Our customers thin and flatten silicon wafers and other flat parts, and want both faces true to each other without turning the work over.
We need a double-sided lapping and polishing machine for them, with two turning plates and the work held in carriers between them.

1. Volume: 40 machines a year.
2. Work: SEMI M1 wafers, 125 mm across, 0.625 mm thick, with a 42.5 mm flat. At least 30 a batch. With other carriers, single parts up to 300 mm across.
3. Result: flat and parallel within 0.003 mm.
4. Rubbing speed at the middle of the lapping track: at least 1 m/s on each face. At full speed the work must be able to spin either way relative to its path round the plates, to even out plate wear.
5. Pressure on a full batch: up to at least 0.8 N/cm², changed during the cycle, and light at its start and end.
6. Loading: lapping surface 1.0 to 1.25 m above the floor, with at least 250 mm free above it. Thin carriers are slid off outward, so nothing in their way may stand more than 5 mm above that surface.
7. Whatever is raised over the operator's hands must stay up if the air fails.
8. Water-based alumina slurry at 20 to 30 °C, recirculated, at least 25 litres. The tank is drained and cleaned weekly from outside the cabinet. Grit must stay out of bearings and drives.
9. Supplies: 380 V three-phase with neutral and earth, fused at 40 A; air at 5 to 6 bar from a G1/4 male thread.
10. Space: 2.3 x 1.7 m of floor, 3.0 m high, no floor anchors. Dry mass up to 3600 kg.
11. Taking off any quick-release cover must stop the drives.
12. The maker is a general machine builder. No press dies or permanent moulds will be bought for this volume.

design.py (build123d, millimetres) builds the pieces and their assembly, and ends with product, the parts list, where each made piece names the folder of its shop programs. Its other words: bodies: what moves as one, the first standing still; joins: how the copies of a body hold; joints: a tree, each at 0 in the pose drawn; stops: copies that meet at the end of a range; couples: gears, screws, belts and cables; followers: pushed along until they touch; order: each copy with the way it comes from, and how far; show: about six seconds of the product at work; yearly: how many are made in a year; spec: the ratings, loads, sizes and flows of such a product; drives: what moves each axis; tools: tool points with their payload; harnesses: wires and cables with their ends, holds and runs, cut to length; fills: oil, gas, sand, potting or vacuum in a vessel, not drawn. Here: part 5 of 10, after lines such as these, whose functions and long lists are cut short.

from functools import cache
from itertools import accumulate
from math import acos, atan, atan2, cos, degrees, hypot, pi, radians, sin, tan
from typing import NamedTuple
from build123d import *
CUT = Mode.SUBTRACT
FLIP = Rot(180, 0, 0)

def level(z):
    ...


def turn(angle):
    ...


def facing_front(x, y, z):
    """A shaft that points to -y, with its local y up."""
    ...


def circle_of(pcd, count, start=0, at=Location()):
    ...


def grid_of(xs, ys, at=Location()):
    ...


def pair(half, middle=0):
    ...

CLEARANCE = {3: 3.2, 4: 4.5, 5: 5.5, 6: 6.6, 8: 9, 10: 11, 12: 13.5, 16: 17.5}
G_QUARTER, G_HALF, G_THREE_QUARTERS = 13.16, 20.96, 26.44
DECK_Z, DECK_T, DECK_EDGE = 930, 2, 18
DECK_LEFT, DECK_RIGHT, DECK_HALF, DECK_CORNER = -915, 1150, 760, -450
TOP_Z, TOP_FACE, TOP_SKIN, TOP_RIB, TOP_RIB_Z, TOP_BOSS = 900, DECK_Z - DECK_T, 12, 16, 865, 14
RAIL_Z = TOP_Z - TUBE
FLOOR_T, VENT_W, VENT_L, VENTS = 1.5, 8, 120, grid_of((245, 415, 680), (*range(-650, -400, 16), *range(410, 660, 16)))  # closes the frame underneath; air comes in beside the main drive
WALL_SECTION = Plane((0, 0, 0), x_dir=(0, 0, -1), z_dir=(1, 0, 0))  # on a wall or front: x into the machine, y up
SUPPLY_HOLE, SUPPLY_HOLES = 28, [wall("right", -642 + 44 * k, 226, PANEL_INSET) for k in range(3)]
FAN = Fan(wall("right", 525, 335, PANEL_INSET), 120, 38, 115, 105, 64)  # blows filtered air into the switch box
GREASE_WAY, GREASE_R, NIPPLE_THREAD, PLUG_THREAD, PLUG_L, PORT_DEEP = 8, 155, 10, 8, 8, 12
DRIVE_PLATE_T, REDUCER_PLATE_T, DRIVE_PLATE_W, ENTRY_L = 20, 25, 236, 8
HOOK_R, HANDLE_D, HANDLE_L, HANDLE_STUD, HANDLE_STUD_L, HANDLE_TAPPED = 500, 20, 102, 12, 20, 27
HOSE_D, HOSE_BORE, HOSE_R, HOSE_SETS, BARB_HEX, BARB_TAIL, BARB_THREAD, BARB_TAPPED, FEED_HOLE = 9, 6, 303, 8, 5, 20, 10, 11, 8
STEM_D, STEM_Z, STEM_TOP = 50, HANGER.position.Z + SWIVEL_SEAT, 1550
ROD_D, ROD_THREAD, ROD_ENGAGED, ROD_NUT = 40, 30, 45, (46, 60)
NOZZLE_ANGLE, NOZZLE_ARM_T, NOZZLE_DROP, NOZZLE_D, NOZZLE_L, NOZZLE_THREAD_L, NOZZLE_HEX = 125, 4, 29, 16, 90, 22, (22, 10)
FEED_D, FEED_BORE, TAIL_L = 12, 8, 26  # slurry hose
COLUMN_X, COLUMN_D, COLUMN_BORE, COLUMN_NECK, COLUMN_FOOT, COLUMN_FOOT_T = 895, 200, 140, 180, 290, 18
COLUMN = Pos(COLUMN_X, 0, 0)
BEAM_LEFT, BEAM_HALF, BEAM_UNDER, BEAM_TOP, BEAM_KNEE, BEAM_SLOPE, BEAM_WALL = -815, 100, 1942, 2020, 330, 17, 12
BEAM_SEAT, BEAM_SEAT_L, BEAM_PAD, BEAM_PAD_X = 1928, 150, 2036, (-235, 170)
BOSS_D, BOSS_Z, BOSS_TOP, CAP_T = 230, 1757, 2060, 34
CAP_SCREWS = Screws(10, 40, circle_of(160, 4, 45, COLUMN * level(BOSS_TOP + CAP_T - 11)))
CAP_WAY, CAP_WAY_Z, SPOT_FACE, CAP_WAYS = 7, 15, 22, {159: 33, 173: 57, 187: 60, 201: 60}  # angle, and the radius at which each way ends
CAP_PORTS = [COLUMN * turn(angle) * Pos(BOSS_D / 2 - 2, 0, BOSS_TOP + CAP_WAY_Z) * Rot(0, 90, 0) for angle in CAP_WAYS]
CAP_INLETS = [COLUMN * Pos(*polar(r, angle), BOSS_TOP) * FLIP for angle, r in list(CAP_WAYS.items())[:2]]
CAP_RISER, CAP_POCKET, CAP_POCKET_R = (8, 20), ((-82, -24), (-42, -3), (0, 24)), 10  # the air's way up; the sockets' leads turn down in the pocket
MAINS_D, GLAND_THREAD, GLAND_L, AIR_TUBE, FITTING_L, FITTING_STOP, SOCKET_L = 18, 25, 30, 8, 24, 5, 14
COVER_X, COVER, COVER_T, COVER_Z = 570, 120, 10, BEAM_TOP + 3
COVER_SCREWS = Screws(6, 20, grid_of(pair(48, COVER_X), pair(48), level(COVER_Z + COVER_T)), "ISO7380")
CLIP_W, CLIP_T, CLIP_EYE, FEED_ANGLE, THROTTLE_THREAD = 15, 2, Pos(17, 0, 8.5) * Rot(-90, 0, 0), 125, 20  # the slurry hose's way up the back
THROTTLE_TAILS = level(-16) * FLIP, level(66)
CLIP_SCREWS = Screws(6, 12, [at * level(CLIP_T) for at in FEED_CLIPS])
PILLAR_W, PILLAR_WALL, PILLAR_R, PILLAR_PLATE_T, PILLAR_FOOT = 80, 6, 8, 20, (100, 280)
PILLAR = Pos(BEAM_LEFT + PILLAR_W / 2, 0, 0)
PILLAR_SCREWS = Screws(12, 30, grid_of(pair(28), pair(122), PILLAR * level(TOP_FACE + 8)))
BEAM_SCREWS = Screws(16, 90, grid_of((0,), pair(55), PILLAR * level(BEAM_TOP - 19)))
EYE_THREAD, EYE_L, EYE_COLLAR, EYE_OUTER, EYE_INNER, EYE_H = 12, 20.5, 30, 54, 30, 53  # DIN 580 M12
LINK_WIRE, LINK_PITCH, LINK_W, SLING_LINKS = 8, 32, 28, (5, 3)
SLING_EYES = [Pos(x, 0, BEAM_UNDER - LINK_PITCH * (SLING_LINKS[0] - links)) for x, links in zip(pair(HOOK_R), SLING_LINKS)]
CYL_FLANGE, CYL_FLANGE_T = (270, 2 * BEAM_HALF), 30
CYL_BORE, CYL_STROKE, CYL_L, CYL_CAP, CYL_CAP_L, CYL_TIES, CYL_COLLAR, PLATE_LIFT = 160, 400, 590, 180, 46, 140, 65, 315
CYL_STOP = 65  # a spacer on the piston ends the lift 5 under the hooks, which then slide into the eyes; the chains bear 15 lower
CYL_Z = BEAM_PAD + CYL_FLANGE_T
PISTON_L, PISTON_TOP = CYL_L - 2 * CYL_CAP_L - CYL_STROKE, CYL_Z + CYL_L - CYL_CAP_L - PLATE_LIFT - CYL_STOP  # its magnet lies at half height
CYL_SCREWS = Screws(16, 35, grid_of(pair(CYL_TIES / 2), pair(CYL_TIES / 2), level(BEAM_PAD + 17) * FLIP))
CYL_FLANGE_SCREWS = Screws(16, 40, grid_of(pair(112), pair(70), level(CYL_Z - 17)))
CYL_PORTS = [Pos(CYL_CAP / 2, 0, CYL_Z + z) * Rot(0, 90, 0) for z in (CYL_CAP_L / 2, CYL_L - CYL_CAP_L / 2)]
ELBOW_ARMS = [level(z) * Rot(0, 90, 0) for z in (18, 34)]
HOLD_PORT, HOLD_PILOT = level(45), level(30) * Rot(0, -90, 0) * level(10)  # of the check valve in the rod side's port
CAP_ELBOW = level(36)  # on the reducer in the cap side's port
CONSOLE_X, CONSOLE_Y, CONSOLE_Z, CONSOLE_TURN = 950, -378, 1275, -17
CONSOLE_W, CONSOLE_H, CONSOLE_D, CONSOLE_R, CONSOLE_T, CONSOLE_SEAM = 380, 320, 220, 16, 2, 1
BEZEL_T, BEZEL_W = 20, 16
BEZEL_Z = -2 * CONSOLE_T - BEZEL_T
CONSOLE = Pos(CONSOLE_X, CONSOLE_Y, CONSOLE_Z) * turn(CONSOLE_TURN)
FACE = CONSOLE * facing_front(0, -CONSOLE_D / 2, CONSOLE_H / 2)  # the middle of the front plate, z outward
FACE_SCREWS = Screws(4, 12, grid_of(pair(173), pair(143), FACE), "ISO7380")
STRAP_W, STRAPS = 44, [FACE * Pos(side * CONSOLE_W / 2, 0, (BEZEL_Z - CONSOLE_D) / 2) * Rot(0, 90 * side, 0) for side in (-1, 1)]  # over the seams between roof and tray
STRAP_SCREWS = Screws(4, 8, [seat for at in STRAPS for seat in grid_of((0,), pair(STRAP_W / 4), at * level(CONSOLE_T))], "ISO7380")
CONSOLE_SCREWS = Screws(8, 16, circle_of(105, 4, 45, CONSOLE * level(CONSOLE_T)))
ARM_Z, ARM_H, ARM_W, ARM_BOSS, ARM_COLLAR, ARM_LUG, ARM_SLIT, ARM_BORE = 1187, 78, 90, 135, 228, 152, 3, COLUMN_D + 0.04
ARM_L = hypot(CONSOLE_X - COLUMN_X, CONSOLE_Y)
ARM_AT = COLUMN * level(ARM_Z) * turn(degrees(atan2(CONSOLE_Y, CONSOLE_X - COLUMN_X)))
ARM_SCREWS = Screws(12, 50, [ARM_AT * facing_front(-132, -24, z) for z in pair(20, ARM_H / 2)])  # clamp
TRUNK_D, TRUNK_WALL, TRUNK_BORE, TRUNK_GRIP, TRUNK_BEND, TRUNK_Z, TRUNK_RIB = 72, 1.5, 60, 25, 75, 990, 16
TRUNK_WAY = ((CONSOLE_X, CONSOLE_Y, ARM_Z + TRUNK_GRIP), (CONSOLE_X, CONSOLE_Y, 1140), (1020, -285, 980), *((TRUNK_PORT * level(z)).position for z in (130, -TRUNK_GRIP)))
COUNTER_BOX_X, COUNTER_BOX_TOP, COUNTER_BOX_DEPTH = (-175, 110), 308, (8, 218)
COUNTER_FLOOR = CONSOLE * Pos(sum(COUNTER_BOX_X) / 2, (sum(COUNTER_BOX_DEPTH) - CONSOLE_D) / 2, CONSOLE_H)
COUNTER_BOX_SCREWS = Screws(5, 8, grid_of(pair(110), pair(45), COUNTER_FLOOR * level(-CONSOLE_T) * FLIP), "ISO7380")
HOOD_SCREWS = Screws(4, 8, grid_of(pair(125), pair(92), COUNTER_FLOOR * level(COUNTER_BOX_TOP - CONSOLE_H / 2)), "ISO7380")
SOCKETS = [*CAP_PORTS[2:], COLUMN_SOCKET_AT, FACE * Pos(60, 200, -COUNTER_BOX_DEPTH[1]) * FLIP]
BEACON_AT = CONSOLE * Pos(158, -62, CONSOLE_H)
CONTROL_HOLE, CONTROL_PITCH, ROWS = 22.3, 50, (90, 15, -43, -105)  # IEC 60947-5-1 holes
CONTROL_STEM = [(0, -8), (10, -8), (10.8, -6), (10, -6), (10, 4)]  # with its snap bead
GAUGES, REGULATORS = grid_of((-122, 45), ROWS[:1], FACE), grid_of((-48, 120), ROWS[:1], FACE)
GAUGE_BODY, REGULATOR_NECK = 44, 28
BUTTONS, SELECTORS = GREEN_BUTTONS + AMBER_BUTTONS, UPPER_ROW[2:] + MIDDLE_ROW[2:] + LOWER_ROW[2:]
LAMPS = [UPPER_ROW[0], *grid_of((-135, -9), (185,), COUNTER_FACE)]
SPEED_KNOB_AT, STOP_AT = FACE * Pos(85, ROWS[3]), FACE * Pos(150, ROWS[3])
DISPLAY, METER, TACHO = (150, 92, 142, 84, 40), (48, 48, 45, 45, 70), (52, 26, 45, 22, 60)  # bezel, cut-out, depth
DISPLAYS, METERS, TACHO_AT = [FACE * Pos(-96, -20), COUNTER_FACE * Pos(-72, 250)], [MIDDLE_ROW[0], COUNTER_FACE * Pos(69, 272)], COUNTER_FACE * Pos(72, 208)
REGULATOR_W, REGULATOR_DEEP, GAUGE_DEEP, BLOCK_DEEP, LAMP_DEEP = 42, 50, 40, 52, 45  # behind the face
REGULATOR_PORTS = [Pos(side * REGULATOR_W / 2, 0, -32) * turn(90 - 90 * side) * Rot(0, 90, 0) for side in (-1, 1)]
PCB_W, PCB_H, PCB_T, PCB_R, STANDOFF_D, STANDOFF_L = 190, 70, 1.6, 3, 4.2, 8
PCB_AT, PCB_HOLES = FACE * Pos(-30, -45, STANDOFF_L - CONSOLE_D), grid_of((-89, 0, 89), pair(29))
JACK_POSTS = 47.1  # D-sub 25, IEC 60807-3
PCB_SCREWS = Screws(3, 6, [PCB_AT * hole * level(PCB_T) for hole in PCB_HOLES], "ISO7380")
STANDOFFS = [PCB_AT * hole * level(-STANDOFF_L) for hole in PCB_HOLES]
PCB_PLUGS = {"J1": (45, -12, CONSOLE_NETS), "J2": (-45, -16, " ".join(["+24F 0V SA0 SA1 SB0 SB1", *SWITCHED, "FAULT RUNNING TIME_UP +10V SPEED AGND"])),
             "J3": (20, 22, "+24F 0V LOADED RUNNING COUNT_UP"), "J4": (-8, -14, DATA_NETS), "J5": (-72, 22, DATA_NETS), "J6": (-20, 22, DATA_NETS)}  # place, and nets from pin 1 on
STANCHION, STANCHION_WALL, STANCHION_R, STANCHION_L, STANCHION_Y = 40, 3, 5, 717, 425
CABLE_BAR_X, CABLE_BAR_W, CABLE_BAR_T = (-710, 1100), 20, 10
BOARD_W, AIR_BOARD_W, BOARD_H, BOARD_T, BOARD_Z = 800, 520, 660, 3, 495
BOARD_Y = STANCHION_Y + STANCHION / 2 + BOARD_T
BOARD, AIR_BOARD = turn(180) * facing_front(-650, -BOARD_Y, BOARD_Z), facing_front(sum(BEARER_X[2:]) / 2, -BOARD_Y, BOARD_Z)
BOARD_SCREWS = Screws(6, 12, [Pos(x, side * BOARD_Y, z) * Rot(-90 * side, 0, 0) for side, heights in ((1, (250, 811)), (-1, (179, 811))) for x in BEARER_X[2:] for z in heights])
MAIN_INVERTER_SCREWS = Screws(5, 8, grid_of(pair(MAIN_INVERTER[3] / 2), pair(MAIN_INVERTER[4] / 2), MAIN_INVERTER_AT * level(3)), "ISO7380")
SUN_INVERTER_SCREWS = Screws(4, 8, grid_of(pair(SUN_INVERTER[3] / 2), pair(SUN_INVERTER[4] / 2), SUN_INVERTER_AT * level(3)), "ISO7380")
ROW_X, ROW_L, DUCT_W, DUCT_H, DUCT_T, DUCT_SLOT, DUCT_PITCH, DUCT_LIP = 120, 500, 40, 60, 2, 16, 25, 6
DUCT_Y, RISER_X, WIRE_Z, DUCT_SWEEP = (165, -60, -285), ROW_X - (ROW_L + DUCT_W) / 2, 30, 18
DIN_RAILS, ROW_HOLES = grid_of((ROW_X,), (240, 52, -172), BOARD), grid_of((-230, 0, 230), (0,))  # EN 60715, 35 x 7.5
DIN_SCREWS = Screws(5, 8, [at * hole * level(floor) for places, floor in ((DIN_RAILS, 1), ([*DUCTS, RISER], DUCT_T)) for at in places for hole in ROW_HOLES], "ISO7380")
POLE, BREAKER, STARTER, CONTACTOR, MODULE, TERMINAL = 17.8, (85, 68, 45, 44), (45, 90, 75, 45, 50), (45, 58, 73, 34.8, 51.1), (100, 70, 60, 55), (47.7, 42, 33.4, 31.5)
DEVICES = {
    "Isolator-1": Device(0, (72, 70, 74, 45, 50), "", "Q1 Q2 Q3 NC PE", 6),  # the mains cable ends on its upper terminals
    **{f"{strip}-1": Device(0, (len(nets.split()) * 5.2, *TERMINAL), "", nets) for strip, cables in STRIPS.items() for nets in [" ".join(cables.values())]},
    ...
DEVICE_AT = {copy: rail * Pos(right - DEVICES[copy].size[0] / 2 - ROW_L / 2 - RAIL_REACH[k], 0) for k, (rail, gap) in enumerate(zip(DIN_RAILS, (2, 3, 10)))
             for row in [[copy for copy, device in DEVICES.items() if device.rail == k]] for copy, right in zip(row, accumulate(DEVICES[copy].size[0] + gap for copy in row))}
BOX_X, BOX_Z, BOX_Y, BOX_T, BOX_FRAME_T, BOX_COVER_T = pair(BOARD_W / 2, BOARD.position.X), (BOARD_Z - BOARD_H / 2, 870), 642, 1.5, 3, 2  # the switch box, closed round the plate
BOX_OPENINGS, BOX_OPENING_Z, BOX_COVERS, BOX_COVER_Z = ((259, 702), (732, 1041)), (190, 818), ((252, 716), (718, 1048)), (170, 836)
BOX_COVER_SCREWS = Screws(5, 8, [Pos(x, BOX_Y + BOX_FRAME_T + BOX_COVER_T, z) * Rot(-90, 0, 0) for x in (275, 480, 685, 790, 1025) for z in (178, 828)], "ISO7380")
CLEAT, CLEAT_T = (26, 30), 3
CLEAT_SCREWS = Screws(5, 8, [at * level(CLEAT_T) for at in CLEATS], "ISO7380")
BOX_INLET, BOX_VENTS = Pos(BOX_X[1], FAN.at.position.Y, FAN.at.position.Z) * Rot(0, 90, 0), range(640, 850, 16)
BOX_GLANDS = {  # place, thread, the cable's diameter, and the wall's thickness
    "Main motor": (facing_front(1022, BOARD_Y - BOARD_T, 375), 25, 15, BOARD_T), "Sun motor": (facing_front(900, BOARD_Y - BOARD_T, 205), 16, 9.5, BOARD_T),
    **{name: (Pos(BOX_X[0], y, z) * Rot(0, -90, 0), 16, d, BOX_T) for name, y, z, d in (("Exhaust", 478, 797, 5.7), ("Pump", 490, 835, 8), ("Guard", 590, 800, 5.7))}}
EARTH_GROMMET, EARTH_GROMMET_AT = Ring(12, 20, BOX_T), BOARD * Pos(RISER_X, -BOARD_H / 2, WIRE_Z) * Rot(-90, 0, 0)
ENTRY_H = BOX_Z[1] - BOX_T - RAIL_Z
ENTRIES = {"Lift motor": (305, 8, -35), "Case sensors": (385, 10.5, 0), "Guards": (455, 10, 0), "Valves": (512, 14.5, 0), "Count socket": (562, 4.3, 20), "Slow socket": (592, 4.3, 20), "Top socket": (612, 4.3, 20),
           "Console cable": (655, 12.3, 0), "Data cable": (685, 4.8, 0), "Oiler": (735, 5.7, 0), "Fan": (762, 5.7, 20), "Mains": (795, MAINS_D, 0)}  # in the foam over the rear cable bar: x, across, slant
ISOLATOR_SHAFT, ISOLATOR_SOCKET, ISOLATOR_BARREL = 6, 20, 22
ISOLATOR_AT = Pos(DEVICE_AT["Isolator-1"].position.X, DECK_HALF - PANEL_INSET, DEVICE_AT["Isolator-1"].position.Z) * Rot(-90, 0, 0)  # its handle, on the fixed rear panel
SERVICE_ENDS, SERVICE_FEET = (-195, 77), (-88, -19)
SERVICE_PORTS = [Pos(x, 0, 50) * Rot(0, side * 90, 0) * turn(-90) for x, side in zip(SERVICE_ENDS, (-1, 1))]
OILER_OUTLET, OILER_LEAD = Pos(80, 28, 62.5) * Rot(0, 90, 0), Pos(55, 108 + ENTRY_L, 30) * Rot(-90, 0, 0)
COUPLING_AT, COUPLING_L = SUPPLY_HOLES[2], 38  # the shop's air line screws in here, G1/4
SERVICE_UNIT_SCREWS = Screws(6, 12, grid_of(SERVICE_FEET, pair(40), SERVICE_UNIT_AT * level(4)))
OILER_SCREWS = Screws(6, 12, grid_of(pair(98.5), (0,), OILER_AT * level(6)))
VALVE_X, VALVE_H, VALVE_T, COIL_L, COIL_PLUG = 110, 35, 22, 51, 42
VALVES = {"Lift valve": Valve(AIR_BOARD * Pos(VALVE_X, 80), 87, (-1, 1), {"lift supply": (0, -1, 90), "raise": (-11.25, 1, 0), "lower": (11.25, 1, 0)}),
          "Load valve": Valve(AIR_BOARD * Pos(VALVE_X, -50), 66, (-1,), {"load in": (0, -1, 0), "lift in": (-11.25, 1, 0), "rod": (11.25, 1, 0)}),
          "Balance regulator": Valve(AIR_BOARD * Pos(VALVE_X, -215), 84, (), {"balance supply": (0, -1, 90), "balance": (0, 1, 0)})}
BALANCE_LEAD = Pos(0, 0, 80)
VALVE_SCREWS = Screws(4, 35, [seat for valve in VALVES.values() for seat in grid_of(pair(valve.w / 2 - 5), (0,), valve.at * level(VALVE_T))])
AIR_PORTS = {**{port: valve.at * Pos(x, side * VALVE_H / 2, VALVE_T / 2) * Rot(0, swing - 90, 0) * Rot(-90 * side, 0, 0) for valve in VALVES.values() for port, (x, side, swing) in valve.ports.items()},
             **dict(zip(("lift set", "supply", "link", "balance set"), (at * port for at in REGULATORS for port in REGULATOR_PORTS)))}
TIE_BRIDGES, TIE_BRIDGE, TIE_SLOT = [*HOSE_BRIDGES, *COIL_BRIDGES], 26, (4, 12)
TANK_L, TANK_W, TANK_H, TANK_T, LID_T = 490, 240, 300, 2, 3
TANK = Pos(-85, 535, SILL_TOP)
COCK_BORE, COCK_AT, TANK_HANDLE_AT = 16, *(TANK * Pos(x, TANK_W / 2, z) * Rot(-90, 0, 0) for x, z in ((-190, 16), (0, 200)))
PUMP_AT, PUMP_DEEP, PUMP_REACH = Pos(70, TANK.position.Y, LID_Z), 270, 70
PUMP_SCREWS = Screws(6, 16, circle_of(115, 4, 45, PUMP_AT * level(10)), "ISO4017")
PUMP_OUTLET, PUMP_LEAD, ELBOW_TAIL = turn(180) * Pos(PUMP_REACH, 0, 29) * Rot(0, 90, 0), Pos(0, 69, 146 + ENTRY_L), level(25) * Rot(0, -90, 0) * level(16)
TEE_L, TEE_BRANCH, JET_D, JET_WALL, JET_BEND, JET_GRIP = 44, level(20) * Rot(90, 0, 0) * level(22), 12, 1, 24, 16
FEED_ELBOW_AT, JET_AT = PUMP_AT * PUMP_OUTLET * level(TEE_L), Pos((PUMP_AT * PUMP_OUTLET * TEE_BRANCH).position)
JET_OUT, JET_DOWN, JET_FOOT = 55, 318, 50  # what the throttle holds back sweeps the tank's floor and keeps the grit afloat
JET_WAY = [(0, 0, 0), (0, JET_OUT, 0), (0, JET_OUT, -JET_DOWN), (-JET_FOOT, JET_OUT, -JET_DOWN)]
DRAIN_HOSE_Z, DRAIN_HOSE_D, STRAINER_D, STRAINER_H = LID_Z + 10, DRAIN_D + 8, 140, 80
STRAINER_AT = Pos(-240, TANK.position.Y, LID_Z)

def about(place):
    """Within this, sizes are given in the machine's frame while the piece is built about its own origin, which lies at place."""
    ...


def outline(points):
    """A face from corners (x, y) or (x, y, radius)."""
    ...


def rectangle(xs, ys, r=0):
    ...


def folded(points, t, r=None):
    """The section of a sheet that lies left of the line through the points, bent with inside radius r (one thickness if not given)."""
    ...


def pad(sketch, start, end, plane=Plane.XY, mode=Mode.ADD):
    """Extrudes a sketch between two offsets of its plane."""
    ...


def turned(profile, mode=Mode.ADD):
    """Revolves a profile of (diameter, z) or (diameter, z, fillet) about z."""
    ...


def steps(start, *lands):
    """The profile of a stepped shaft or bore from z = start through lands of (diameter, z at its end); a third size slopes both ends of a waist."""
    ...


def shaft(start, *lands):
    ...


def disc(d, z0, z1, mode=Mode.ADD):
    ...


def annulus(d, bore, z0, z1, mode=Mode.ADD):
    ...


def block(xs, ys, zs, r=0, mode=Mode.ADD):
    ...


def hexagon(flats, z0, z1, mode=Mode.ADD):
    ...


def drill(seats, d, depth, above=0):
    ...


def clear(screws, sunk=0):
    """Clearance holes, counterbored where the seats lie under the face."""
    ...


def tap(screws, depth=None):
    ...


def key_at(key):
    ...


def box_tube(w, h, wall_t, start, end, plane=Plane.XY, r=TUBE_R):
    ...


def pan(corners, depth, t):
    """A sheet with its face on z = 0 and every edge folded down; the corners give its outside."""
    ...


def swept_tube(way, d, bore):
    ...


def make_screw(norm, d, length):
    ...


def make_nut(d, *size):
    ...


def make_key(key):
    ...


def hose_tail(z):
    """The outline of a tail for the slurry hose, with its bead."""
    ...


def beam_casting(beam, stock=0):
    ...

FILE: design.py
def make_beam():
    with BuildPart() as beam, about(level(BEAM_TOP)):
        beam_casting(beam)
        drill([at * FLIP for at in SLING_EYES], EYE_THREAD, HANDLE_TAPPED)
        clear(BEAM_SCREWS, 20)
        for screws in (CYL_FLANGE_SCREWS, COVER_SCREWS, CLIP_SCREWS):
            tap(screws)
    return beam.part


def make_column_cap():
    with BuildPart() as cap:
        turned([(0, 0), (BOSS_D, 0, 2), (BOSS_D, CAP_T, 4), (0, CAP_T)])
        block(*CAP_POCKET, CAP_POCKET_R, CUT)
        with about(COLUMN * level(BOSS_TOP)):
            clear(CAP_SCREWS, 11)
            drill(CAP_PORTS + CAP_INLETS, G_QUARTER, PORT_DEEP)
            drill(CAP_PORTS, SPOT_FACE, 0, 3)
            drill(CAP_INLETS, *CAP_RISER)
            for port, r in zip(CAP_PORTS, CAP_WAYS.values()):
                drill([port], CAP_WAY, BOSS_D / 2 - r)
    return cap.part


def make_beam_cover():
    with BuildPart() as cover:
        block(pair(COVER / 2), pair(COVER / 2), (0, COVER_T), 8)
        with about(Pos(COVER_X, 0, COVER_Z)):
            clear(COVER_SCREWS)
    return cover.part


def make_pillar():
    with BuildPart() as pillar:
        box_tube(PILLAR_W, 2 * BEAM_HALF, PILLAR_WALL, 0, BEAM_SEAT - TOP_FACE - 2 * PILLAR_PLATE_T, r=PILLAR_R)
    return pillar.part


def make_pillar_foot():
    with BuildPart() as foot:
        block(*(pair(size / 2) for size in PILLAR_FOOT), (0, PILLAR_PLATE_T), 10)
        with about(PILLAR * level(TOP_FACE)):
            clear(PILLAR_SCREWS, PILLAR_PLATE_T)
    return foot.part


def make_pillar_cap():
    with BuildPart() as cap:
        block(pair(PILLAR_W / 2), pair(BEAM_HALF), (-PILLAR_PLATE_T, 0), PILLAR_R)
        with about(PILLAR * level(BEAM_SEAT)):
            tap(BEAM_SCREWS)
    return cap.part


def make_cylinder_flange():
    with BuildPart() as flange:
        block(*(pair(size / 2) for size in CYL_FLANGE), (0, CYL_FLANGE_T), 5)
        disc(CYL_COLLAR, 0, CYL_FLANGE_T, CUT)
        with about(level(BEAM_PAD)):
            clear(CYL_SCREWS, CYL_FLANGE_T)
            clear(CYL_FLANGE_SCREWS, CYL_FLANGE_T)
    return flange.part


def make_cylinder_body():
    with BuildPart() as body:
        for z in (0, CYL_L - CYL_CAP_L):
            block(pair(CYL_CAP / 2), pair(CYL_CAP / 2), (z, z + CYL_CAP_L), 12)
        disc(CYL_BORE + 10, 0, CYL_L)
        disc(CYL_COLLAR - 0.1, -40, 0)
        with GridLocations(CYL_TIES, CYL_TIES, 2, 2):
            disc(16, CYL_CAP_L, CYL_L + 18)
            hexagon(24, CYL_L, CYL_L + 14)
        disc(CYL_BORE, CYL_CAP_L, CYL_L - CYL_CAP_L, CUT)
        disc(ROD_D + 0.1, -40, CYL_CAP_L, CUT)
        with about(level(CYL_Z)):
            tap(CYL_SCREWS)
            drill(CYL_PORTS, G_HALF, 14)
            drill(CYL_PORTS, 12, 40)
        drill([Pos(CYL_CAP / 2 - 32, 0, CYL_L - CYL_CAP_L / 2)], 10, CYL_L - CYL_CAP_L)
    return body.part


def make_cylinder_rod():
    with BuildPart() as rod, about(level(STEM_TOP)):
        shaft(STEM_TOP - ROD_ENGAGED, (ROD_THREAD, STEM_TOP + NOZZLE_ARM_T + ROD_NUT[1] + 3), (ROD_D, PISTON_TOP - PISTON_L), (CYL_BORE - 0.1, PISTON_TOP),
              (CYL_BORE / 2, PISTON_TOP + CYL_STOP))
    return rod.part


def make_reed_switch():
    with BuildPart() as switch:
        block((-6, 24), (-13, 11), pair(8), 2)
        block(pair(6, 18), pair(6, 3), pair(16))
        block((-20, 8), pair(8), pair(8), 8, CUT)  # the clamp's jaws
    return switch.part


def make_tube_fitting(thread, flats):
    with BuildPart() as fitting:
        shaft(-7, (thread, 0), (15, FITTING_L - 3), (13, FITTING_L))
        hexagon(flats, 0, 6)
        disc(5, -7, FITTING_L, CUT)
        disc(AIR_TUBE + 0.1, FITTING_STOP, FITTING_L, CUT)
    return fitting.part


def make_air_elbow(thread, flats, arms=1):
    top = ELBOW_ARMS[arms - 1].position.Z
    with BuildPart() as elbow:
        shaft(-7, (thread, 0), (17, top + 10))
        hexagon(flats, 0, 7)
        with Locations(*ELBOW_ARMS[:arms]):
            shaft(0, (15, FITTING_L - 3), (13, FITTING_L))
            disc(5, 0, FITTING_L, CUT)
            disc(AIR_TUBE + 0.1, FITTING_STOP, FITTING_L, CUT)
        disc(7.5, -7, top + 4, CUT)
    return elbow.part


def make_holding_valve():
    with BuildPart() as valve:
        shaft(-7, (G_HALF, 0), (26, HOLD_PORT.position.Z + 1))
        hexagon(27, 0, 8)
        with Locations(level(HOLD_PILOT.position.Z) * Rot(-90, 0, 0)):
            disc(10, 10, 28)  # throttle needle
        with Locations(HOLD_PORT, HOLD_PILOT):
            shaft(0, (15, FITTING_L - 3), (13, FITTING_L))
            disc(AIR_TUBE + 0.1, FITTING_STOP, FITTING_L, CUT)
        disc(5, -7, HOLD_PORT.position.Z + FITTING_L, CUT)
    return valve.part


def make_cap_reducer():
    with BuildPart() as reducer:
        shaft(-7, (G_HALF, 0), (26, CAP_ELBOW.position.Z))
        hexagon(27, 0, 8)
        with Locations(level(20) * Rot(-90, 0, 0)):
            shaft(0, (20, 35), (15, 48))  # bonnet and knob
        drill([CAP_ELBOW], G_QUARTER, 10)
        disc(7.5, -7, CAP_ELBOW.position.Z, CUT)
    return reducer.part


def make_sensor_socket():
    with BuildPart() as socket:
        shaft(-8, (G_QUARTER, 0), (8, SOCKET_L))
        hexagon(17, 0, 5)
    return socket.part


def make_gland(thread, bore):
    with BuildPart() as gland:
        turned([(0, -12), (thread, -12), (thread, 12), (thread + 5, 12), (thread + 5, GLAND_L, 5), (0, GLAND_L)])
        for z0, z1 in ((0, 5), (12, 22)):
            hexagon(thread + 7, z0, z1)
        disc(bore, -12, GLAND_L, CUT)
    return gland.part


def make_p_clip():
    with BuildPart() as clip:
        block((-7, CLIP_EYE.position.X), pair(CLIP_W / 2), (0, CLIP_T))
        with Locations(CLIP_EYE):
            annulus(FEED_D + 2 * CLIP_T, FEED_D, *pair(CLIP_W / 2))
        disc(CLEARANCE[CLIP_SCREWS.d], 0, CLIP_T, CUT)
    return clip.part


def chain_link(inside, wide, wire):
    """A link in the xz plane that hangs from the origin."""
    with BuildPart() as link:
        way = (Plane.XZ * rectangle(pair((wide - wire) / 2), (-inside - wire / 2, wire / 2), (wide - wire) / 2)).outer_wire()
        with BuildSketch(Plane(way @ 0, z_dir=way % 0)):
            Circle(wire / 2)
        sweep(path=way)
    return link.part


def make_chain_sling(links):
    """Master link, chain and eye hook with its spring latch, hanging from the origin."""
    master, bed = 70, 0.3
    link, top = chain_link(LINK_PITCH - bed, LINK_W, LINK_WIRE), -master - links * LINK_PITCH
    with BuildPart() as sling:
        add(chain_link(master - bed, 44, 10))
        with Locations(*[level(-master - k * LINK_PITCH) * turn(90 * (k + 1)) for k in range(links)]):
            add(link)
        with Locations(facing_front(0, 0, top - 12)):
            Torus(17, 5)
        with Locations(level(top)):
            pad(outline([(-8, -27), (-9, -66, 30), (-43, -100, 40), (-43, -172, 42), (26, -172, 36), (46, -144, 3), (38, -139, 3), (16, -152, 24),
                         (-19, -152, 19), (-19, -110, 20), (11, -80, 20), (8, -27)]), *pair(6.5), Plane.XZ)
            pad(folded([(43, -146), (44, -104), (4, -66)], 6, 20), *pair(5), Plane.XZ)  # latch
    return sling.part


# ================================================================ console
def arm_casting(stock=0):
    high = CONSOLE_Z - ARM_Z + stock
    turned([(0, 0), (ARM_COLLAR, 0, 4), (ARM_COLLAR, ARM_H, 4), (0, ARM_H)])
    pad(rectangle(pair(ARM_W / 2), (12, ARM_H - 4), 6), 0, ARM_L, Plane.YZ)
    block((ARM_COLLAR / 2 + 10, ARM_L - ARM_BOSS / 2 - 10), pair(ARM_W / 2 - 12), (0, ARM_H - 16), 10, CUT)
    block((-ARM_LUG, -COLUMN_D / 2), pair(24), (0, ARM_H), 5)
    with Locations((ARM_L, 0)):
        turned([(0, 0), (ARM_BOSS, 0, 6), (ARM_BOSS, high), (0, high)])
        disc(TRUNK_BORE, 0, high, CUT)
    disc(ARM_BORE - 2 * stock, 0, ARM_H, CUT)


def make_console_arm():
    with BuildPart() as arm:
        arm_casting()
        drill([Pos(ARM_L, 0)], TRUNK_D, 0, TRUNK_GRIP)
        block((-ARM_LUG, 0), pair(ARM_SLIT / 2), (0, ARM_H), mode=CUT)
        with about(ARM_AT):
            drill(ARM_SCREWS.seats, CLEARANCE[ARM_SCREWS.d], 24)
            tap(ARM_SCREWS)
            tap(CONSOLE_SCREWS)
    return arm.part


def make_cable_trunk():
    origin = Vector(CONSOLE_X, CONSOLE_Y, ARM_Z)
    with BuildPart() as trunk:
        with BuildLine() as way:
            FilletPolyline(*(Vector(p) - origin for p in TRUNK_WAY), radius=TRUNK_BEND)
        swept_tube(line := way.wire(), TRUNK_D, TRUNK_D - 2 * TRUNK_WALL)
        with Locations(*[line.location_at(s / line.length) for s in range(TRUNK_GRIP + TRUNK_RIB // 2, int(line.length) - TRUNK_GRIP - 4, TRUNK_RIB)]):
            turned([(TRUNK_D - TRUNK_WALL, -3.5), (TRUNK_D + 4, -1.5), (TRUNK_D + 4, 1.5), (TRUNK_D - TRUNK_WALL, 3.5)])
    return trunk.part


def console_sheet(inset, z0, z1, mode=Mode.ADD):
    block(pair(CONSOLE_W / 2 - inset), pair(CONSOLE_H / 2 - inset), (z0, z1), CONSOLE_R - inset, mode)


def console_opening(z0, z1):
    x, y, c = CONSOLE_W / 2 - BEZEL_W, CONSOLE_H / 2 - BEZEL_W, 14
    pad(outline([(x, y - c), (x - c, y), (c - x, y), (-x, y - c), (-x, c - y), (c - x, -y), (x - c, -y), (x, c - y)]), z0, z1, mode=CUT)


def console_half(way):
    x, seam = way * CONSOLE_W / 2, way * CONSOLE_SEAM / 2
    pad(folded([(x, seam), (x, way * CONSOLE_H / 2), (-x, way * CONSOLE_H / 2), (-x, seam)], CONSOLE_T, CONSOLE_R - CONSOLE_T), -CONSOLE_D, BEZEL_Z)
    with about(FACE):
        tap(STRAP_SCREWS)


def make_console_strap():
    with BuildPart() as strap:
        block(pair((CONSOLE_D + BEZEL_Z) / 2), pair(STRAP_W / 2), (0, CONSOLE_T), 2)
        with about(STRAPS[0]):
            clear(STRAP_SCREWS)
    return strap.part


def make_console_roof():
    with BuildPart() as roof:
        console_half(1)
        with about(FACE):
            clear(COUNTER_BOX_SCREWS)
            drill([COUNTER_FLOOR], 40, CONSOLE_T)
            drill([BEACON_AT], 12.5, CONSOLE_T)
    return roof.part


def make_console_tray():
    with BuildPart() as tray:
        console_half(-1)
        with about(FACE):
            clear(CONSOLE_SCREWS)
            drill([CONSOLE], TRUNK_BORE, 0, CONSOLE_T)
    return tray.part


def make_console_back():
    with BuildPart() as back:
        console_sheet(CONSOLE_T, 0, CONSOLE_T)
        with about(FACE * level(-CONSOLE_D)):
            drill(STANDOFFS, STANDOFF_D, 0, CONSOLE_T)
    return back.part


def make_console_board():
    with BuildPart() as board:
        block(pair(PCB_W / 2), pair(PCB_H / 2), (0, PCB_T), PCB_R)
        drill(PCB_HOLES, CLEARANCE[PCB_SCREWS.d], 0, PCB_T)
        drill(grid_of(pair(JACK_POSTS / 2), (0,), Pos(*PCB_PLUGS["J1"][:2])), CLEARANCE[PCB_SCREWS.d], 0, PCB_T)
    return board.part


def make_console_bezel():
    with BuildPart() as bezel:
        console_sheet(0, BEZEL_Z, BEZEL_Z + BEZEL_T)
        console_opening(BEZEL_Z, 0)
        with about(FACE):
            tap(FACE_SCREWS)
    return bezel.part


def make_face_gasket():
    with BuildPart() as gasket:
        console_sheet(1, -2 * CONSOLE_T, -CONSOLE_T)
        console_opening(BEZEL_Z, 0)
        with about(FACE):
            clear(FACE_SCREWS)
    return gasket.part


def instrument_holes():
    drill([*BUTTONS, *SELECTORS, *LAMPS, SPEED_KNOB_AT, STOP_AT], CONTROL_HOLE, CONSOLE_T)
    for size, places in ((DISPLAY, DISPLAYS), (METER, METERS), (TACHO, [TACHO_AT])):
        with Locations(*places):
            block(pair(size[2] / 2 + 0.15), pair(size[3] / 2 + 0.15), (-CONSOLE_T, 0), mode=CUT)


def make_console_face():
    with BuildPart() as face:
        console_sheet(8, -CONSOLE_T, 0)
        with about(FACE):
            clear(FACE_SCREWS)
            instrument_holes()
            drill(GAUGES, GAUGE_BODY + 0.5, CONSOLE_T)
            drill(REGULATORS, REGULATOR_NECK + 0.5, CONSOLE_T)
    return face.part


def make_counter_chassis():
    (front, back), low, high = COUNTER_BOX_DEPTH, CONSOLE_H / 2, COUNTER_BOX_TOP - CONSOLE_T
    with BuildPart() as chassis:
        pad(folded([(front + 21, high), (front, high), (front, low), (back, low), (back, high), (back - 21, high)], CONSOLE_T),
            COUNTER_BOX_X[0] + 2 * CONSOLE_T, COUNTER_BOX_X[1] - 2 * CONSOLE_T, WALL_SECTION)
        with about(FACE):
            instrument_holes()
            tap(COUNTER_BOX_SCREWS)
            tap(HOOD_SCREWS)
            drill(SOCKETS[3:], 13.5, CONSOLE_T)
            drill([COUNTER_FLOOR], 40, 0, CONSOLE_T)
    return chassis.part


def make_counter_hood():
    (left, right), low = COUNTER_BOX_X, CONSOLE_H / 2
    with BuildPart() as hood:
        pad(folded([(right, low), (right, COUNTER_BOX_TOP), (left, COUNTER_BOX_TOP), (left, low)], CONSOLE_T), -COUNTER_BOX_DEPTH[1], -COUNTER_BOX_DEPTH[0])
        with about(FACE):
            clear(HOOD_SCREWS)
    return hood.part


def make_beacon_foot():
    with BuildPart() as foot:
        turned([(0, -14), (12, -14), (12, 0), (30, 0), (30, 4), (22, 8), (16, 30, 5), (0, 30)])
    return foot.part


def make_control_head():
    """Bezel and barrel of a 22 mm control."""
    with BuildPart() as head:
        turned([(0, -18), (22, -18), (22, 0), (29.5, 0), (29.5, 8), (25.5, 10), (22.8, 10), (22.8, 4), *CONTROL_STEM[::-1]])
    return head.part


def make_control_block(blocks):
    """Its nut, with contact blocks at the places given or a round lamp or potentiometer body."""
    with BuildPart() as back:
        disc(28, -14 if blocks else -LAMP_DEEP, -CONSOLE_T)
        if blocks:
            block(pair(15), pair(20), (-24, -14), 2)
        for x in blocks:
            block(pair(4.8, x), pair(19), (-BLOCK_DEEP, -24))
        disc(22, -18, 0, CUT)
    return back.part


def make_button_cap(high):
    with BuildPart() as cap:
        turned([*CONTROL_STEM, (22.5, 4), (22.5, high, 1.5), (0, high)])
    return cap.part


def make_lamp_lens():
    with BuildPart() as lens:
        turned([*CONTROL_STEM, (22.5, 4), (22.5, 10), (29, 10), (29, 19, 7), (0, 19)])
    return lens.part


def make_selector_handle():
    with BuildPart() as handle:
        turned([*CONTROL_STEM, (22.5, 4), (22.5, 12), (0, 12)])
        with Locations(turn(45)):
            block(pair(3.5), pair(14), (12, 25), 3)
    return handle.part


def make_stop_mushroom():
    with BuildPart() as mushroom:
        turned([*CONTROL_STEM, (22.5, 4), (22.5, 20), (40, 22), (40, 39, 8), (0, 39)])
    return mushroom.part


def make_gauge_case():
    with BuildPart() as case:
        turned([(0, 10 - GAUGE_DEEP), (G_QUARTER, 10 - GAUGE_DEEP), (G_QUARTER, -GAUGE_DEEP), (18, -GAUGE_DEEP), (18, -26), (GAUGE_BODY, -26),
                (GAUGE_BODY, 0), (54, 0), (54, 10, 3), (43, 10), (43, 6), (2, 6), (2, 9), (0, 9)])
    return case.part


def make_gauge_dial():
    with BuildPart() as dial:
        annulus(43, 2, 6, 7)
        with PolarLocations(18, 11, -45, 270, endpoint=True):
            block(pair(2), pair(0.4), (6.7, 7), mode=CUT)
    return dial.part


def make_gauge_pointer():
    with BuildPart() as pointer:
        disc(5, 7, 9)
        with Locations(turn(225)):
            pad(outline([(-6, -1.2), (17, -0.3), (17, 0.3), (-6, 1.2)]), 8, 8.6)
        disc(2, 7, 9, CUT)
    return pointer.part


def make_regulator_body():
    with BuildPart() as body:
        block(pair(REGULATOR_W / 2), pair(REGULATOR_W / 2), (-REGULATOR_DEEP, -CONSOLE_T), 5)
        disc(REGULATOR_NECK, -CONSOLE_T, 16)
        disc(12, 16, 34)
        drill([*REGULATOR_PORTS, level(-REGULATOR_DEEP) * FLIP], G_QUARTER, 10)
    return body.part


def make_regulator_knob():
    with BuildPart() as knob:
        turned([(0, 34), (12, 34), (12, 16), (36, 16), (34, 46, 3), (0, 46)])
        drill(circle_of(38, 12, 0, level(46)), 5, 24)
    return knob.part


def make_instrument(size, window):
    w, h, cut_w, cut_h, deep = size
    with BuildPart() as body:
        block(pair(w / 2), pair(h / 2), (0, 6), 2)
        block(pair(cut_w / 2), pair(cut_h / 2), (-deep, 0))
        block(*window, (5, 6), mode=CUT)
        if size == DISPLAY:
            with Locations(*grid_of(range(-56, 57, 16), (-33,)), *circle_of(26, 4, 0, Pos(50, 8))):
                block(pair(5), pair(5), (6, 7), 1.5)  # keys
    return body.part


def make_screen(window):
    with BuildPart() as screen:
        block(*window, (5, 6))
    return screen.part


def make_instrument_clamp(size):
    with BuildPart() as clamp:
        box_tube(size[2] + 6, size[3] + 6, 3, -CONSOLE_T - 10, -CONSOLE_T, r=3)
    return clamp.part


# ================================================================ electrics, air and slurry
def gland_holes():
    for at, d, _, wall_t in BOX_GLANDS.values():
        drill([at], d + 0.5, wall_t)


def make_electrical_plate():
    with BuildPart() as plate:
        block(pair(BOARD_W / 2), pair(BOARD_H / 2), (-BOARD_T, 0), 6)
        with about(BOARD):
            clear(BOARD_SCREWS)
            for screws in (MAIN_INVERTER_SCREWS, SUN_INVERTER_SCREWS, DIN_SCREWS, CLEAT_SCREWS):
                tap(screws)
            gland_holes()
    return plate.part


def make_switch_box_hood():
    """Roof and sides; the roof reaches on over the cable bar."""
    (x0, x1), (z0, z1) = BOX_X, BOX_Z
    with BuildPart() as hood:
        pad(folded([(x1, z0), (x1, z1), (x0, z1), (x0, z0)], BOX_T), -BOX_Y, CABLE_BAR_W / 2 - STANCHION_Y, Plane.XZ)
        block(BOX_X, (0, BOARD_Y), (z0, RAIL_Z + 1), mode=CUT)
        gland_holes()
        drill([BOX_INLET], FAN.bore, BOX_T)
        for z in BOX_VENTS:
            pad(rectangle(pair(VENT_L / 2, (BOARD_Y + BOX_Y) / 2), pair(VENT_W / 2, z), 2), x1 - BOX_T, x1, Plane.YZ, CUT)
    return hood.part


def make_switch_box_floor():
    with BuildPart() as floor, about(level(BOX_Z[0])):
        block((BOX_X[0] + BOX_T, BOX_X[1] - BOX_T), (BOARD_Y, BOX_Y), (BOX_Z[0], BOX_Z[0] + BOX_T))
        drill([EARTH_GROMMET_AT], EARTH_GROMMET.d, 0, BOX_T)
    return floor.part


def make_switch_box_frame():
    with BuildPart() as frame:
        block(BOX_X, BOX_Z, (0, BOX_FRAME_T), 2 * BOX_T)
        for xs in BOX_OPENINGS:
            block(xs, BOX_OPENING_Z, (0, BOX_FRAME_T), 8, CUT)
        with about(facing_front(0, BOX_Y + BOX_FRAME_T, 0)):
            tap(BOX_COVER_SCREWS)
    return frame.part


def make_box_cover(xs):
    with BuildPart() as cover:
        block(xs, BOX_COVER_Z, (0, BOX_COVER_T), 4)
        with about(facing_front(0, BOX_Y + BOX_FRAME_T + BOX_COVER_T, 0)):
            clear(BOX_COVER_SCREWS)
            drill([ISOLATOR_AT], 11, DECK_HALF - BOX_Y)
    return cover.part


def make_box_cleat():
    with BuildPart() as cleat:
        block(*(pair(size / 2) for size in CLEAT), (0, CLEAT_T))
        disc(CLEARANCE[CLEAT_SCREWS.d], 0, CLEAT_T, CUT)
    return cleat.part


def make_entry_foam():
    """As it lies squeezed round the cables, between the cable bar and the roof."""
    with BuildPart() as foam:
        block((BOX_X[0] + 2 * BOX_T, BOX_X[1] - 2 * BOX_T), pair(CABLE_BAR_W / 2), (0, ENTRY_H))
        for x, d, slant in ENTRIES.values():
            drill([Pos(x, 0) * turn(slant) * facing_front(0, 0, ENTRY_H / 2)], d, CABLE_BAR_W, CABLE_BAR_W)
    return foam.part


def make_grommet(ring):
    with BuildPart() as grommet:
        turned([(ring.bore, -2), *steps(-2, (ring.d + 5, 0), (ring.d, ring.b), (ring.d + 5, ring.b + 2)), (ring.bore, ring.b + 2)])
    return grommet.part


def make_isolator_plate():
    with BuildPart() as plate:
        block(pair(32), pair(32), (0, 8), 6)
        disc(ISOLATOR_BARREL, -12, 0)
        disc(14, -12, 8, CUT)
    return plate.part


def make_isolator_handle():
    reach = ISOLATOR_AT.position.Y - BOARD_Y - 7.5 - DEVICES["Isolator-1"].size[2] + ISOLATOR_SOCKET - 2
    with BuildPart() as handle:
        shaft(-10, (14, 8), (52, 14))
        block(pair(7), pair(26), (13, 33), 5)
        drill([Pos(7, 16, 23) * Rot(0, 90, 0)], 8, 14)  # for a padlock
        block(pair(ISOLATOR_SHAFT / 2), pair(ISOLATOR_SHAFT / 2), (-reach, 0))
    return handle.part


def make_air_plate():
    with BuildPart() as plate:
        block(pair(AIR_BOARD_W / 2), pair(BOARD_H / 2), (-BOARD_T, 0), 6)
        with about(AIR_BOARD):
            clear(BOARD_SCREWS)
            for screws in (SERVICE_UNIT_SCREWS, OILER_SCREWS, VALVE_SCREWS):
                tap(screws)
            with Locations(*[slot for at in TIE_BRIDGES for slot in grid_of(pair(TIE_BRIDGE / 2), (0,), at)]):
                block(*(pair(size / 2) for size in TIE_SLOT), (-BOARD_T, 0), 1, CUT)
    return plate.part


def make_duct(branches=()):
    """Slotted wiring duct; its fingers are broken out where others branch off."""
    with BuildPart() as duct:
        block(pair(ROW_L / 2), pair(DUCT_W / 2), (0, DUCT_H))
        block(pair(ROW_L / 2), pair(DUCT_W / 2 - DUCT_T), (DUCT_T, DUCT_H), mode=CUT)
        with GridLocations(DUCT_PITCH, 1, ROW_L // DUCT_PITCH - 1, 1):
            block(pair(DUCT_SLOT / 2), pair(DUCT_W), (10, DUCT_H), mode=CUT)
        for y in branches:
            block(pair(DUCT_PITCH, y - DUCT_Y[1]), (-DUCT_W, 0), (10, DUCT_H), mode=CUT)
        with GridLocations(1, DUCT_W, 1, 2):
            block(pair(ROW_L / 2), pair(DUCT_T / 2), (DUCT_H - DUCT_LIP, DUCT_H), mode=CUT)  # the cover grips here
        drill(ROW_HOLES, CLEARANCE[DIN_SCREWS.d], 0, DUCT_T)
    return duct.part


def make_duct_cover():
    with BuildPart() as cover:
        block(pair(ROW_L / 4 - 0.5), pair(DUCT_W / 2), (DUCT_H - DUCT_LIP, DUCT_H + 1.5))
        block(pair(ROW_L / 4), pair((DUCT_W - DUCT_T) / 2), (0, DUCT_H), mode=CUT)
    return cover.part


def make_inverter(size):
    w, h, deep, across, up, hole, sink = size
    high = h - 5 * hole
    with BuildPart() as inverter:
        block(pair(w / 2), pair(h / 2), (0, 3))
        block(pair(w / 2), pair(high / 2), (0, deep - 2))
        with GridLocations(w / 8, 1, 7, 1):
            block(pair(w / 28), pair(h / 2), (5, sink - 4), mode=CUT)  # air ways between the fins
        block(pair(35), pair(0.15 * high, 0.22 * high), (deep - 2, deep))  # keypad
        drill(grid_of(pair(across / 2), pair(up / 2)), hole, 0, 3)
    return inverter.part


def make_din_rail(reach=0):
    half = [(13.5, 0), (13.5, 6.5), (17.5, 6.5), (17.5, 7.5), (12.5, 7.5), (12.5, 1)]
    with BuildPart() as rail:
        pad(outline([*half, *((-y, z) for y, z in half[::-1])]), -ROW_L / 2 - reach, ROW_L / 2, Plane.YZ)
        drill(ROW_HOLES, CLEARANCE[DIN_SCREWS.d], 0, 1)
    return rail.part


def make_rail_device(device):
    w, h, deep, nose, shoulder = device.size
    with BuildPart() as body:
        block(pair(w / 2), pair(h / 2), (2, 7.5 + shoulder))
        block(pair(w / 2), pair(nose / 2), (2, 7.5 + deep))
        block(pair(w / 2), pair(16), (2, 7.5), mode=CUT)
        block(pair(w / 2), pair(17.5), (6.5, 7.5), mode=CUT)
        for side, nets in ((1, device.above or device.below), (-1, device.below)):
            count = len(nets.split())
            with Locations((0, side * (h + nose) / 4, 7.5 + shoulder)), GridLocations(w / count, 1, count, 1):
                disc(min(6, round(0.6 * w / count)), -6, 0, CUT)  # to the terminal screws
        if device.size[1:] in (BREAKER, STARTER[1:]):
            block(pair(w / 2 - 3), (2, 9), (deep, deep + 15), 1)  # toggle
        if device == DEVICES["Isolator-1"]:
            block(pair(ISOLATOR_SHAFT / 2), pair(ISOLATOR_SHAFT / 2), (7.5 + deep - ISOLATOR_SOCKET, 7.5 + deep), mode=CUT)
    return body.part


def make_service_unit():
    with BuildPart() as unit:
        for x in SERVICE_FEET:
            block(pair(11, x), pair(51), (0, 4))
            block(pair(2, x), pair(21), (4, 15))
        block(SERVICE_ENDS, pair(24.5), (15, 85))
        for x, bowl, low, d, high in ((-175, 20, 40, 30, 55), (-122, 54, 147, 50, 100), (-55, 54, 147, 50, 30), (5, 22, 70, 34, 63), (42, 20, 20, 28, 63)):
            with Locations(Pos(x, 0, 50) * Rot(-90, 0, 0)):
                shaft(-low, (bowl, 0), (d, high))  # shut-off valve, filter regulator, mist separator, dump valve, pressure switch
        with Locations((-122, 0)):
            disc(40, 84, 108)  # gauge
        drill(SERVICE_PORTS, G_HALF, 9)
        drill(grid_of(SERVICE_FEET, pair(40)), 7, 0, 4)
    return unit.part

def make_air_coupling():
    with BuildPart() as coupling:
        shaft(-COUPLING_L, (15, -16), (GLAND_THREAD, -1), (SUPPLY_HOLE - 0.5, 0), (32, 2))
        disc(5, -COUPLING_L, 0, CUT)
        disc(G_QUARTER, -10, 2, CUT)
        disc(AIR_TUBE + 0.1, -COUPLING_L, FITTING_L - FITTING_STOP - COUPLING_L, CUT)
    return coupling.part


def coil_lead(valve, side):
    return Pos(side * (valve.w / 2 + 28), COIL_PLUG + ENTRY_L, VALVE_T / 2) * Rot(-90, 0, 0)


def make_valve(name):
    valve = VALVES[name]
    with BuildPart() as body:
        block(pair(valve.w / 2), pair(VALVE_H / 2), (0, VALVE_T))
        for side in valve.coils:
            block(sorted((side * valve.w / 2, side * (valve.w / 2 + COIL_L))), pair(14), (1, VALVE_T - 1), 2)
            with Locations(coil_lead(valve, side)):
                block(pair(14), pair(VALVE_T / 2 - 1), (-COIL_PLUG, -ENTRY_L), 2)  # plug with its gland
                disc(12, -ENTRY_L, 0)
        if len(valve.coils) == 2:
            with Locations(*[facing_front(x, -VALVE_H / 2, VALVE_T / 2) for x in pair(19.5)]):
                hexagon(13, 0, 8)  # silencers
        if "balance" in valve.ports:
            block(pair(25), pair(VALVE_H / 2), (VALVE_T, BALANCE_LEAD.position.Z - ENTRY_L), 3)  # pilot valves and electronics
            disc(12, VALVE_T, BALANCE_LEAD.position.Z)
        with about(valve.at):
            clear(VALVE_SCREWS)
            drill([AIR_PORTS[port] for port in valve.ports], G_QUARTER, 10)
    return body.part


def make_oiler():
    with BuildPart() as oiler:
        block(pair(107.5), pair(12), (0, 6))
        block(pair(89.5), (-12, -2), (0, 125))
        pad(rectangle(pair(85.5), (6, 121), 12), 12, 142, Plane.XZ)  # tank
        block((-38, 80), (-2, 108), (8, 117))  # motor and timer
        with Locations(Pos(-62, -2, 62.5) * Rot(-90, 0, 0)):
            disc(34, 0, 22)  # filler
        with Locations(OILER_OUTLET):
            disc(14, 0, 12.5)  # outlet
        with Locations(OILER_LEAD):
            hexagon(17, -ENTRY_L, 0)  # gland
        drill(grid_of(pair(98.5), (0,)), 7, 0, 6)
    return oiler.part


def make_tank_trough():
    with BuildPart() as trough:
        pad(folded([(-TANK_L / 2, TANK_H), (-TANK_L / 2, 0), (TANK_L / 2, 0), (TANK_L / 2, TANK_H)], TANK_T), *pair(TANK_W / 2 - TANK_T), Plane.XZ)
    return trough.part


def make_tank_side():
    with BuildPart() as side:
        pad(outline([(-TANK_L / 2, TANK_H), (-TANK_L / 2, 0, 2 * TANK_T), (TANK_L / 2, 0, 2 * TANK_T), (TANK_L / 2, TANK_H)]), *pair(TANK_T / 2), Plane.XZ)
    return side.part


def make_tank_front():
    side = make_tank_side()
    with BuildPart() as front:
        add(side)
        with about(TANK * Pos(0, (TANK_W - TANK_T) / 2)):
            drill([COCK_AT], COCK_BORE, TANK_T)
    return front.part


def make_drain_cock():
    with BuildPart() as cock:
        shaft(0, (22, 14), (28, 44), (22, 58))
        with Locations(facing_front(0, 0, 29)):
            disc(10, 0, 26)
            block((-8, 60), pair(7), (26, 29), 3)  # lever
        disc(COCK_BORE, 0, 20, CUT)
        disc(COCK_BORE, 38, 58, CUT)
    return cock.part


def make_tank_handle():
    with BuildPart() as handle:
        pad(folded([(-75, 0), (-55, 0), (-55, 35), (55, 35), (55, 0), (75, 0)], 3), *pair(10), Plane.XZ)
    return handle.part


def make_tank_lid():
    x, y = TANK_L / 2 + 2 * LID_T, TANK_W / 2 + 2 * LID_T
    with BuildPart() as lid:
        pan([(-x, -y), (x, -y), (x, y), (-x, y)], 22, LID_T)
        with about(TANK * level(TANK_H + LID_T)):
            drill([PUMP_AT], 100, LID_T)
            drill([STRAINER_AT], STRAINER_D + 2, LID_T)
            tap(PUMP_SCREWS)
            with Locations(JET_AT):
                block((-JET_FOOT - 4, JET_D / 2 + 4), pair(JET_D / 2 + 2, JET_OUT), (-JET_DOWN, 0), 3, CUT)
    return lid.part


def make_slurry_pump():
    with BuildPart() as pump:
        shaft(-PUMP_DEEP, (96, 40 - PUMP_DEEP), (50, 0), (130, 10), (72, 58), (110, 170))
        with Locations(PUMP_LEAD):
            block(pair(32), pair(22), (-72, -ENTRY_L))  # terminal box
            hexagon(20, -ENTRY_L, 0)
        with Locations(PUMP_OUTLET):
            disc(G_THREE_QUARTERS + 10, -PUMP_REACH, 0)
            disc(G_THREE_QUARTERS, -15, 0, CUT)
            disc(16, -PUMP_REACH, 0, CUT)
        disc(20, -PUMP_DEEP, 40, CUT)  # intake and riser
        drill(circle_of(115, 4, 45), 7, 0, 10)
    return pump.part


def make_bypass_tee():
    with BuildPart() as tee:
        shaft(-12, (G_THREE_QUARTERS, 0), (34, TEE_L))
        with Locations(TEE_BRANCH):
            disc(18, -10, JET_GRIP)
            hexagon(22, 2, JET_GRIP)  # the nut that closes the olive
            disc(JET_D, 0, JET_GRIP, CUT)
            disc(JET_D - 2 * JET_WALL, -20, 0, CUT)
        disc(16, -12, TEE_L, CUT)
        disc(G_THREE_QUARTERS, TEE_L - 14, TEE_L, CUT)
    return tee.part


def make_jet_pipe():
    with BuildPart() as pipe:
        with BuildLine() as way:
            FilletPolyline(JET_WAY, radius=JET_BEND)
        swept_tube(way.wire(), JET_D, JET_D - 2 * JET_WALL)
    return pipe.part


def hose_union():
    """A tail for the slurry hose, with the nut that clamps it."""
    turned([(0, -10), (14, -10), (14, 0), *hose_tail(0), (0, TAIL_L)])
    turned([(13, -1), (18, -1), (18, 20, 2), (FEED_D + 0.2, 20), (FEED_D + 0.2, 0), (13, 0)])
    disc(HOSE_BORE, -16, TAIL_L, CUT)


def make_feed_elbow():
    with BuildPart() as elbow:
        shaft(-12, (G_THREE_QUARTERS, 0), (28, 38))
        hexagon(32, 0, 10)
        with Locations(ELBOW_TAIL):
            hose_union()
        disc(12, -12, 32, CUT)
    return elbow.part


def make_throttle_valve():
    with BuildPart() as valve:
        shaft(-DECK_T - TOP_SKIN, (THROTTLE_THREAD, 0), (26, 60))
        hexagon(30, 0, 10)
        with Locations(*THROTTLE_TAILS):
            hose_union()
        with Locations(facing_front(0, 0, 45)):
            shaft(10, (16, 30), (36, 44))  # bonnet and hand wheel
        disc(FEED_BORE, -5, 55, CUT)
    return valve.part


# ================================================================ assembly
def at_each(places, piece, offset=Location()):
    return [place * offset * piece for place in places]


def fitted(screws, *alike):
    return at_each([seat for pattern in (screws, *alike) for seat in pattern.seats], make_screw(screws.norm, screws.d, screws.length))


def on_rail(*names):
    return at_each([at for copy, at in DEVICE_AT.items() if copy.startswith(names)], make_rail_device(DEVICES[f"{names[0]}-1"]))


def on_air_plate(name):
    return VALVES[name].at * make_valve(name)


def box_gland(name):
    at, d, bore, _ = BOX_GLANDS[name]
    return at * make_gland(d, bore)


def gland_nut(name):
    at, d, _, wall_t = BOX_GLANDS[name]
    return at * level(-wall_t) * FLIP * make_nut(d, d + 8, 5)


def keyed(shaft_at, key):
    return shaft_at * key_at(key) * make_key(key)


def spots(sided):
    return [place for _, place in sided]
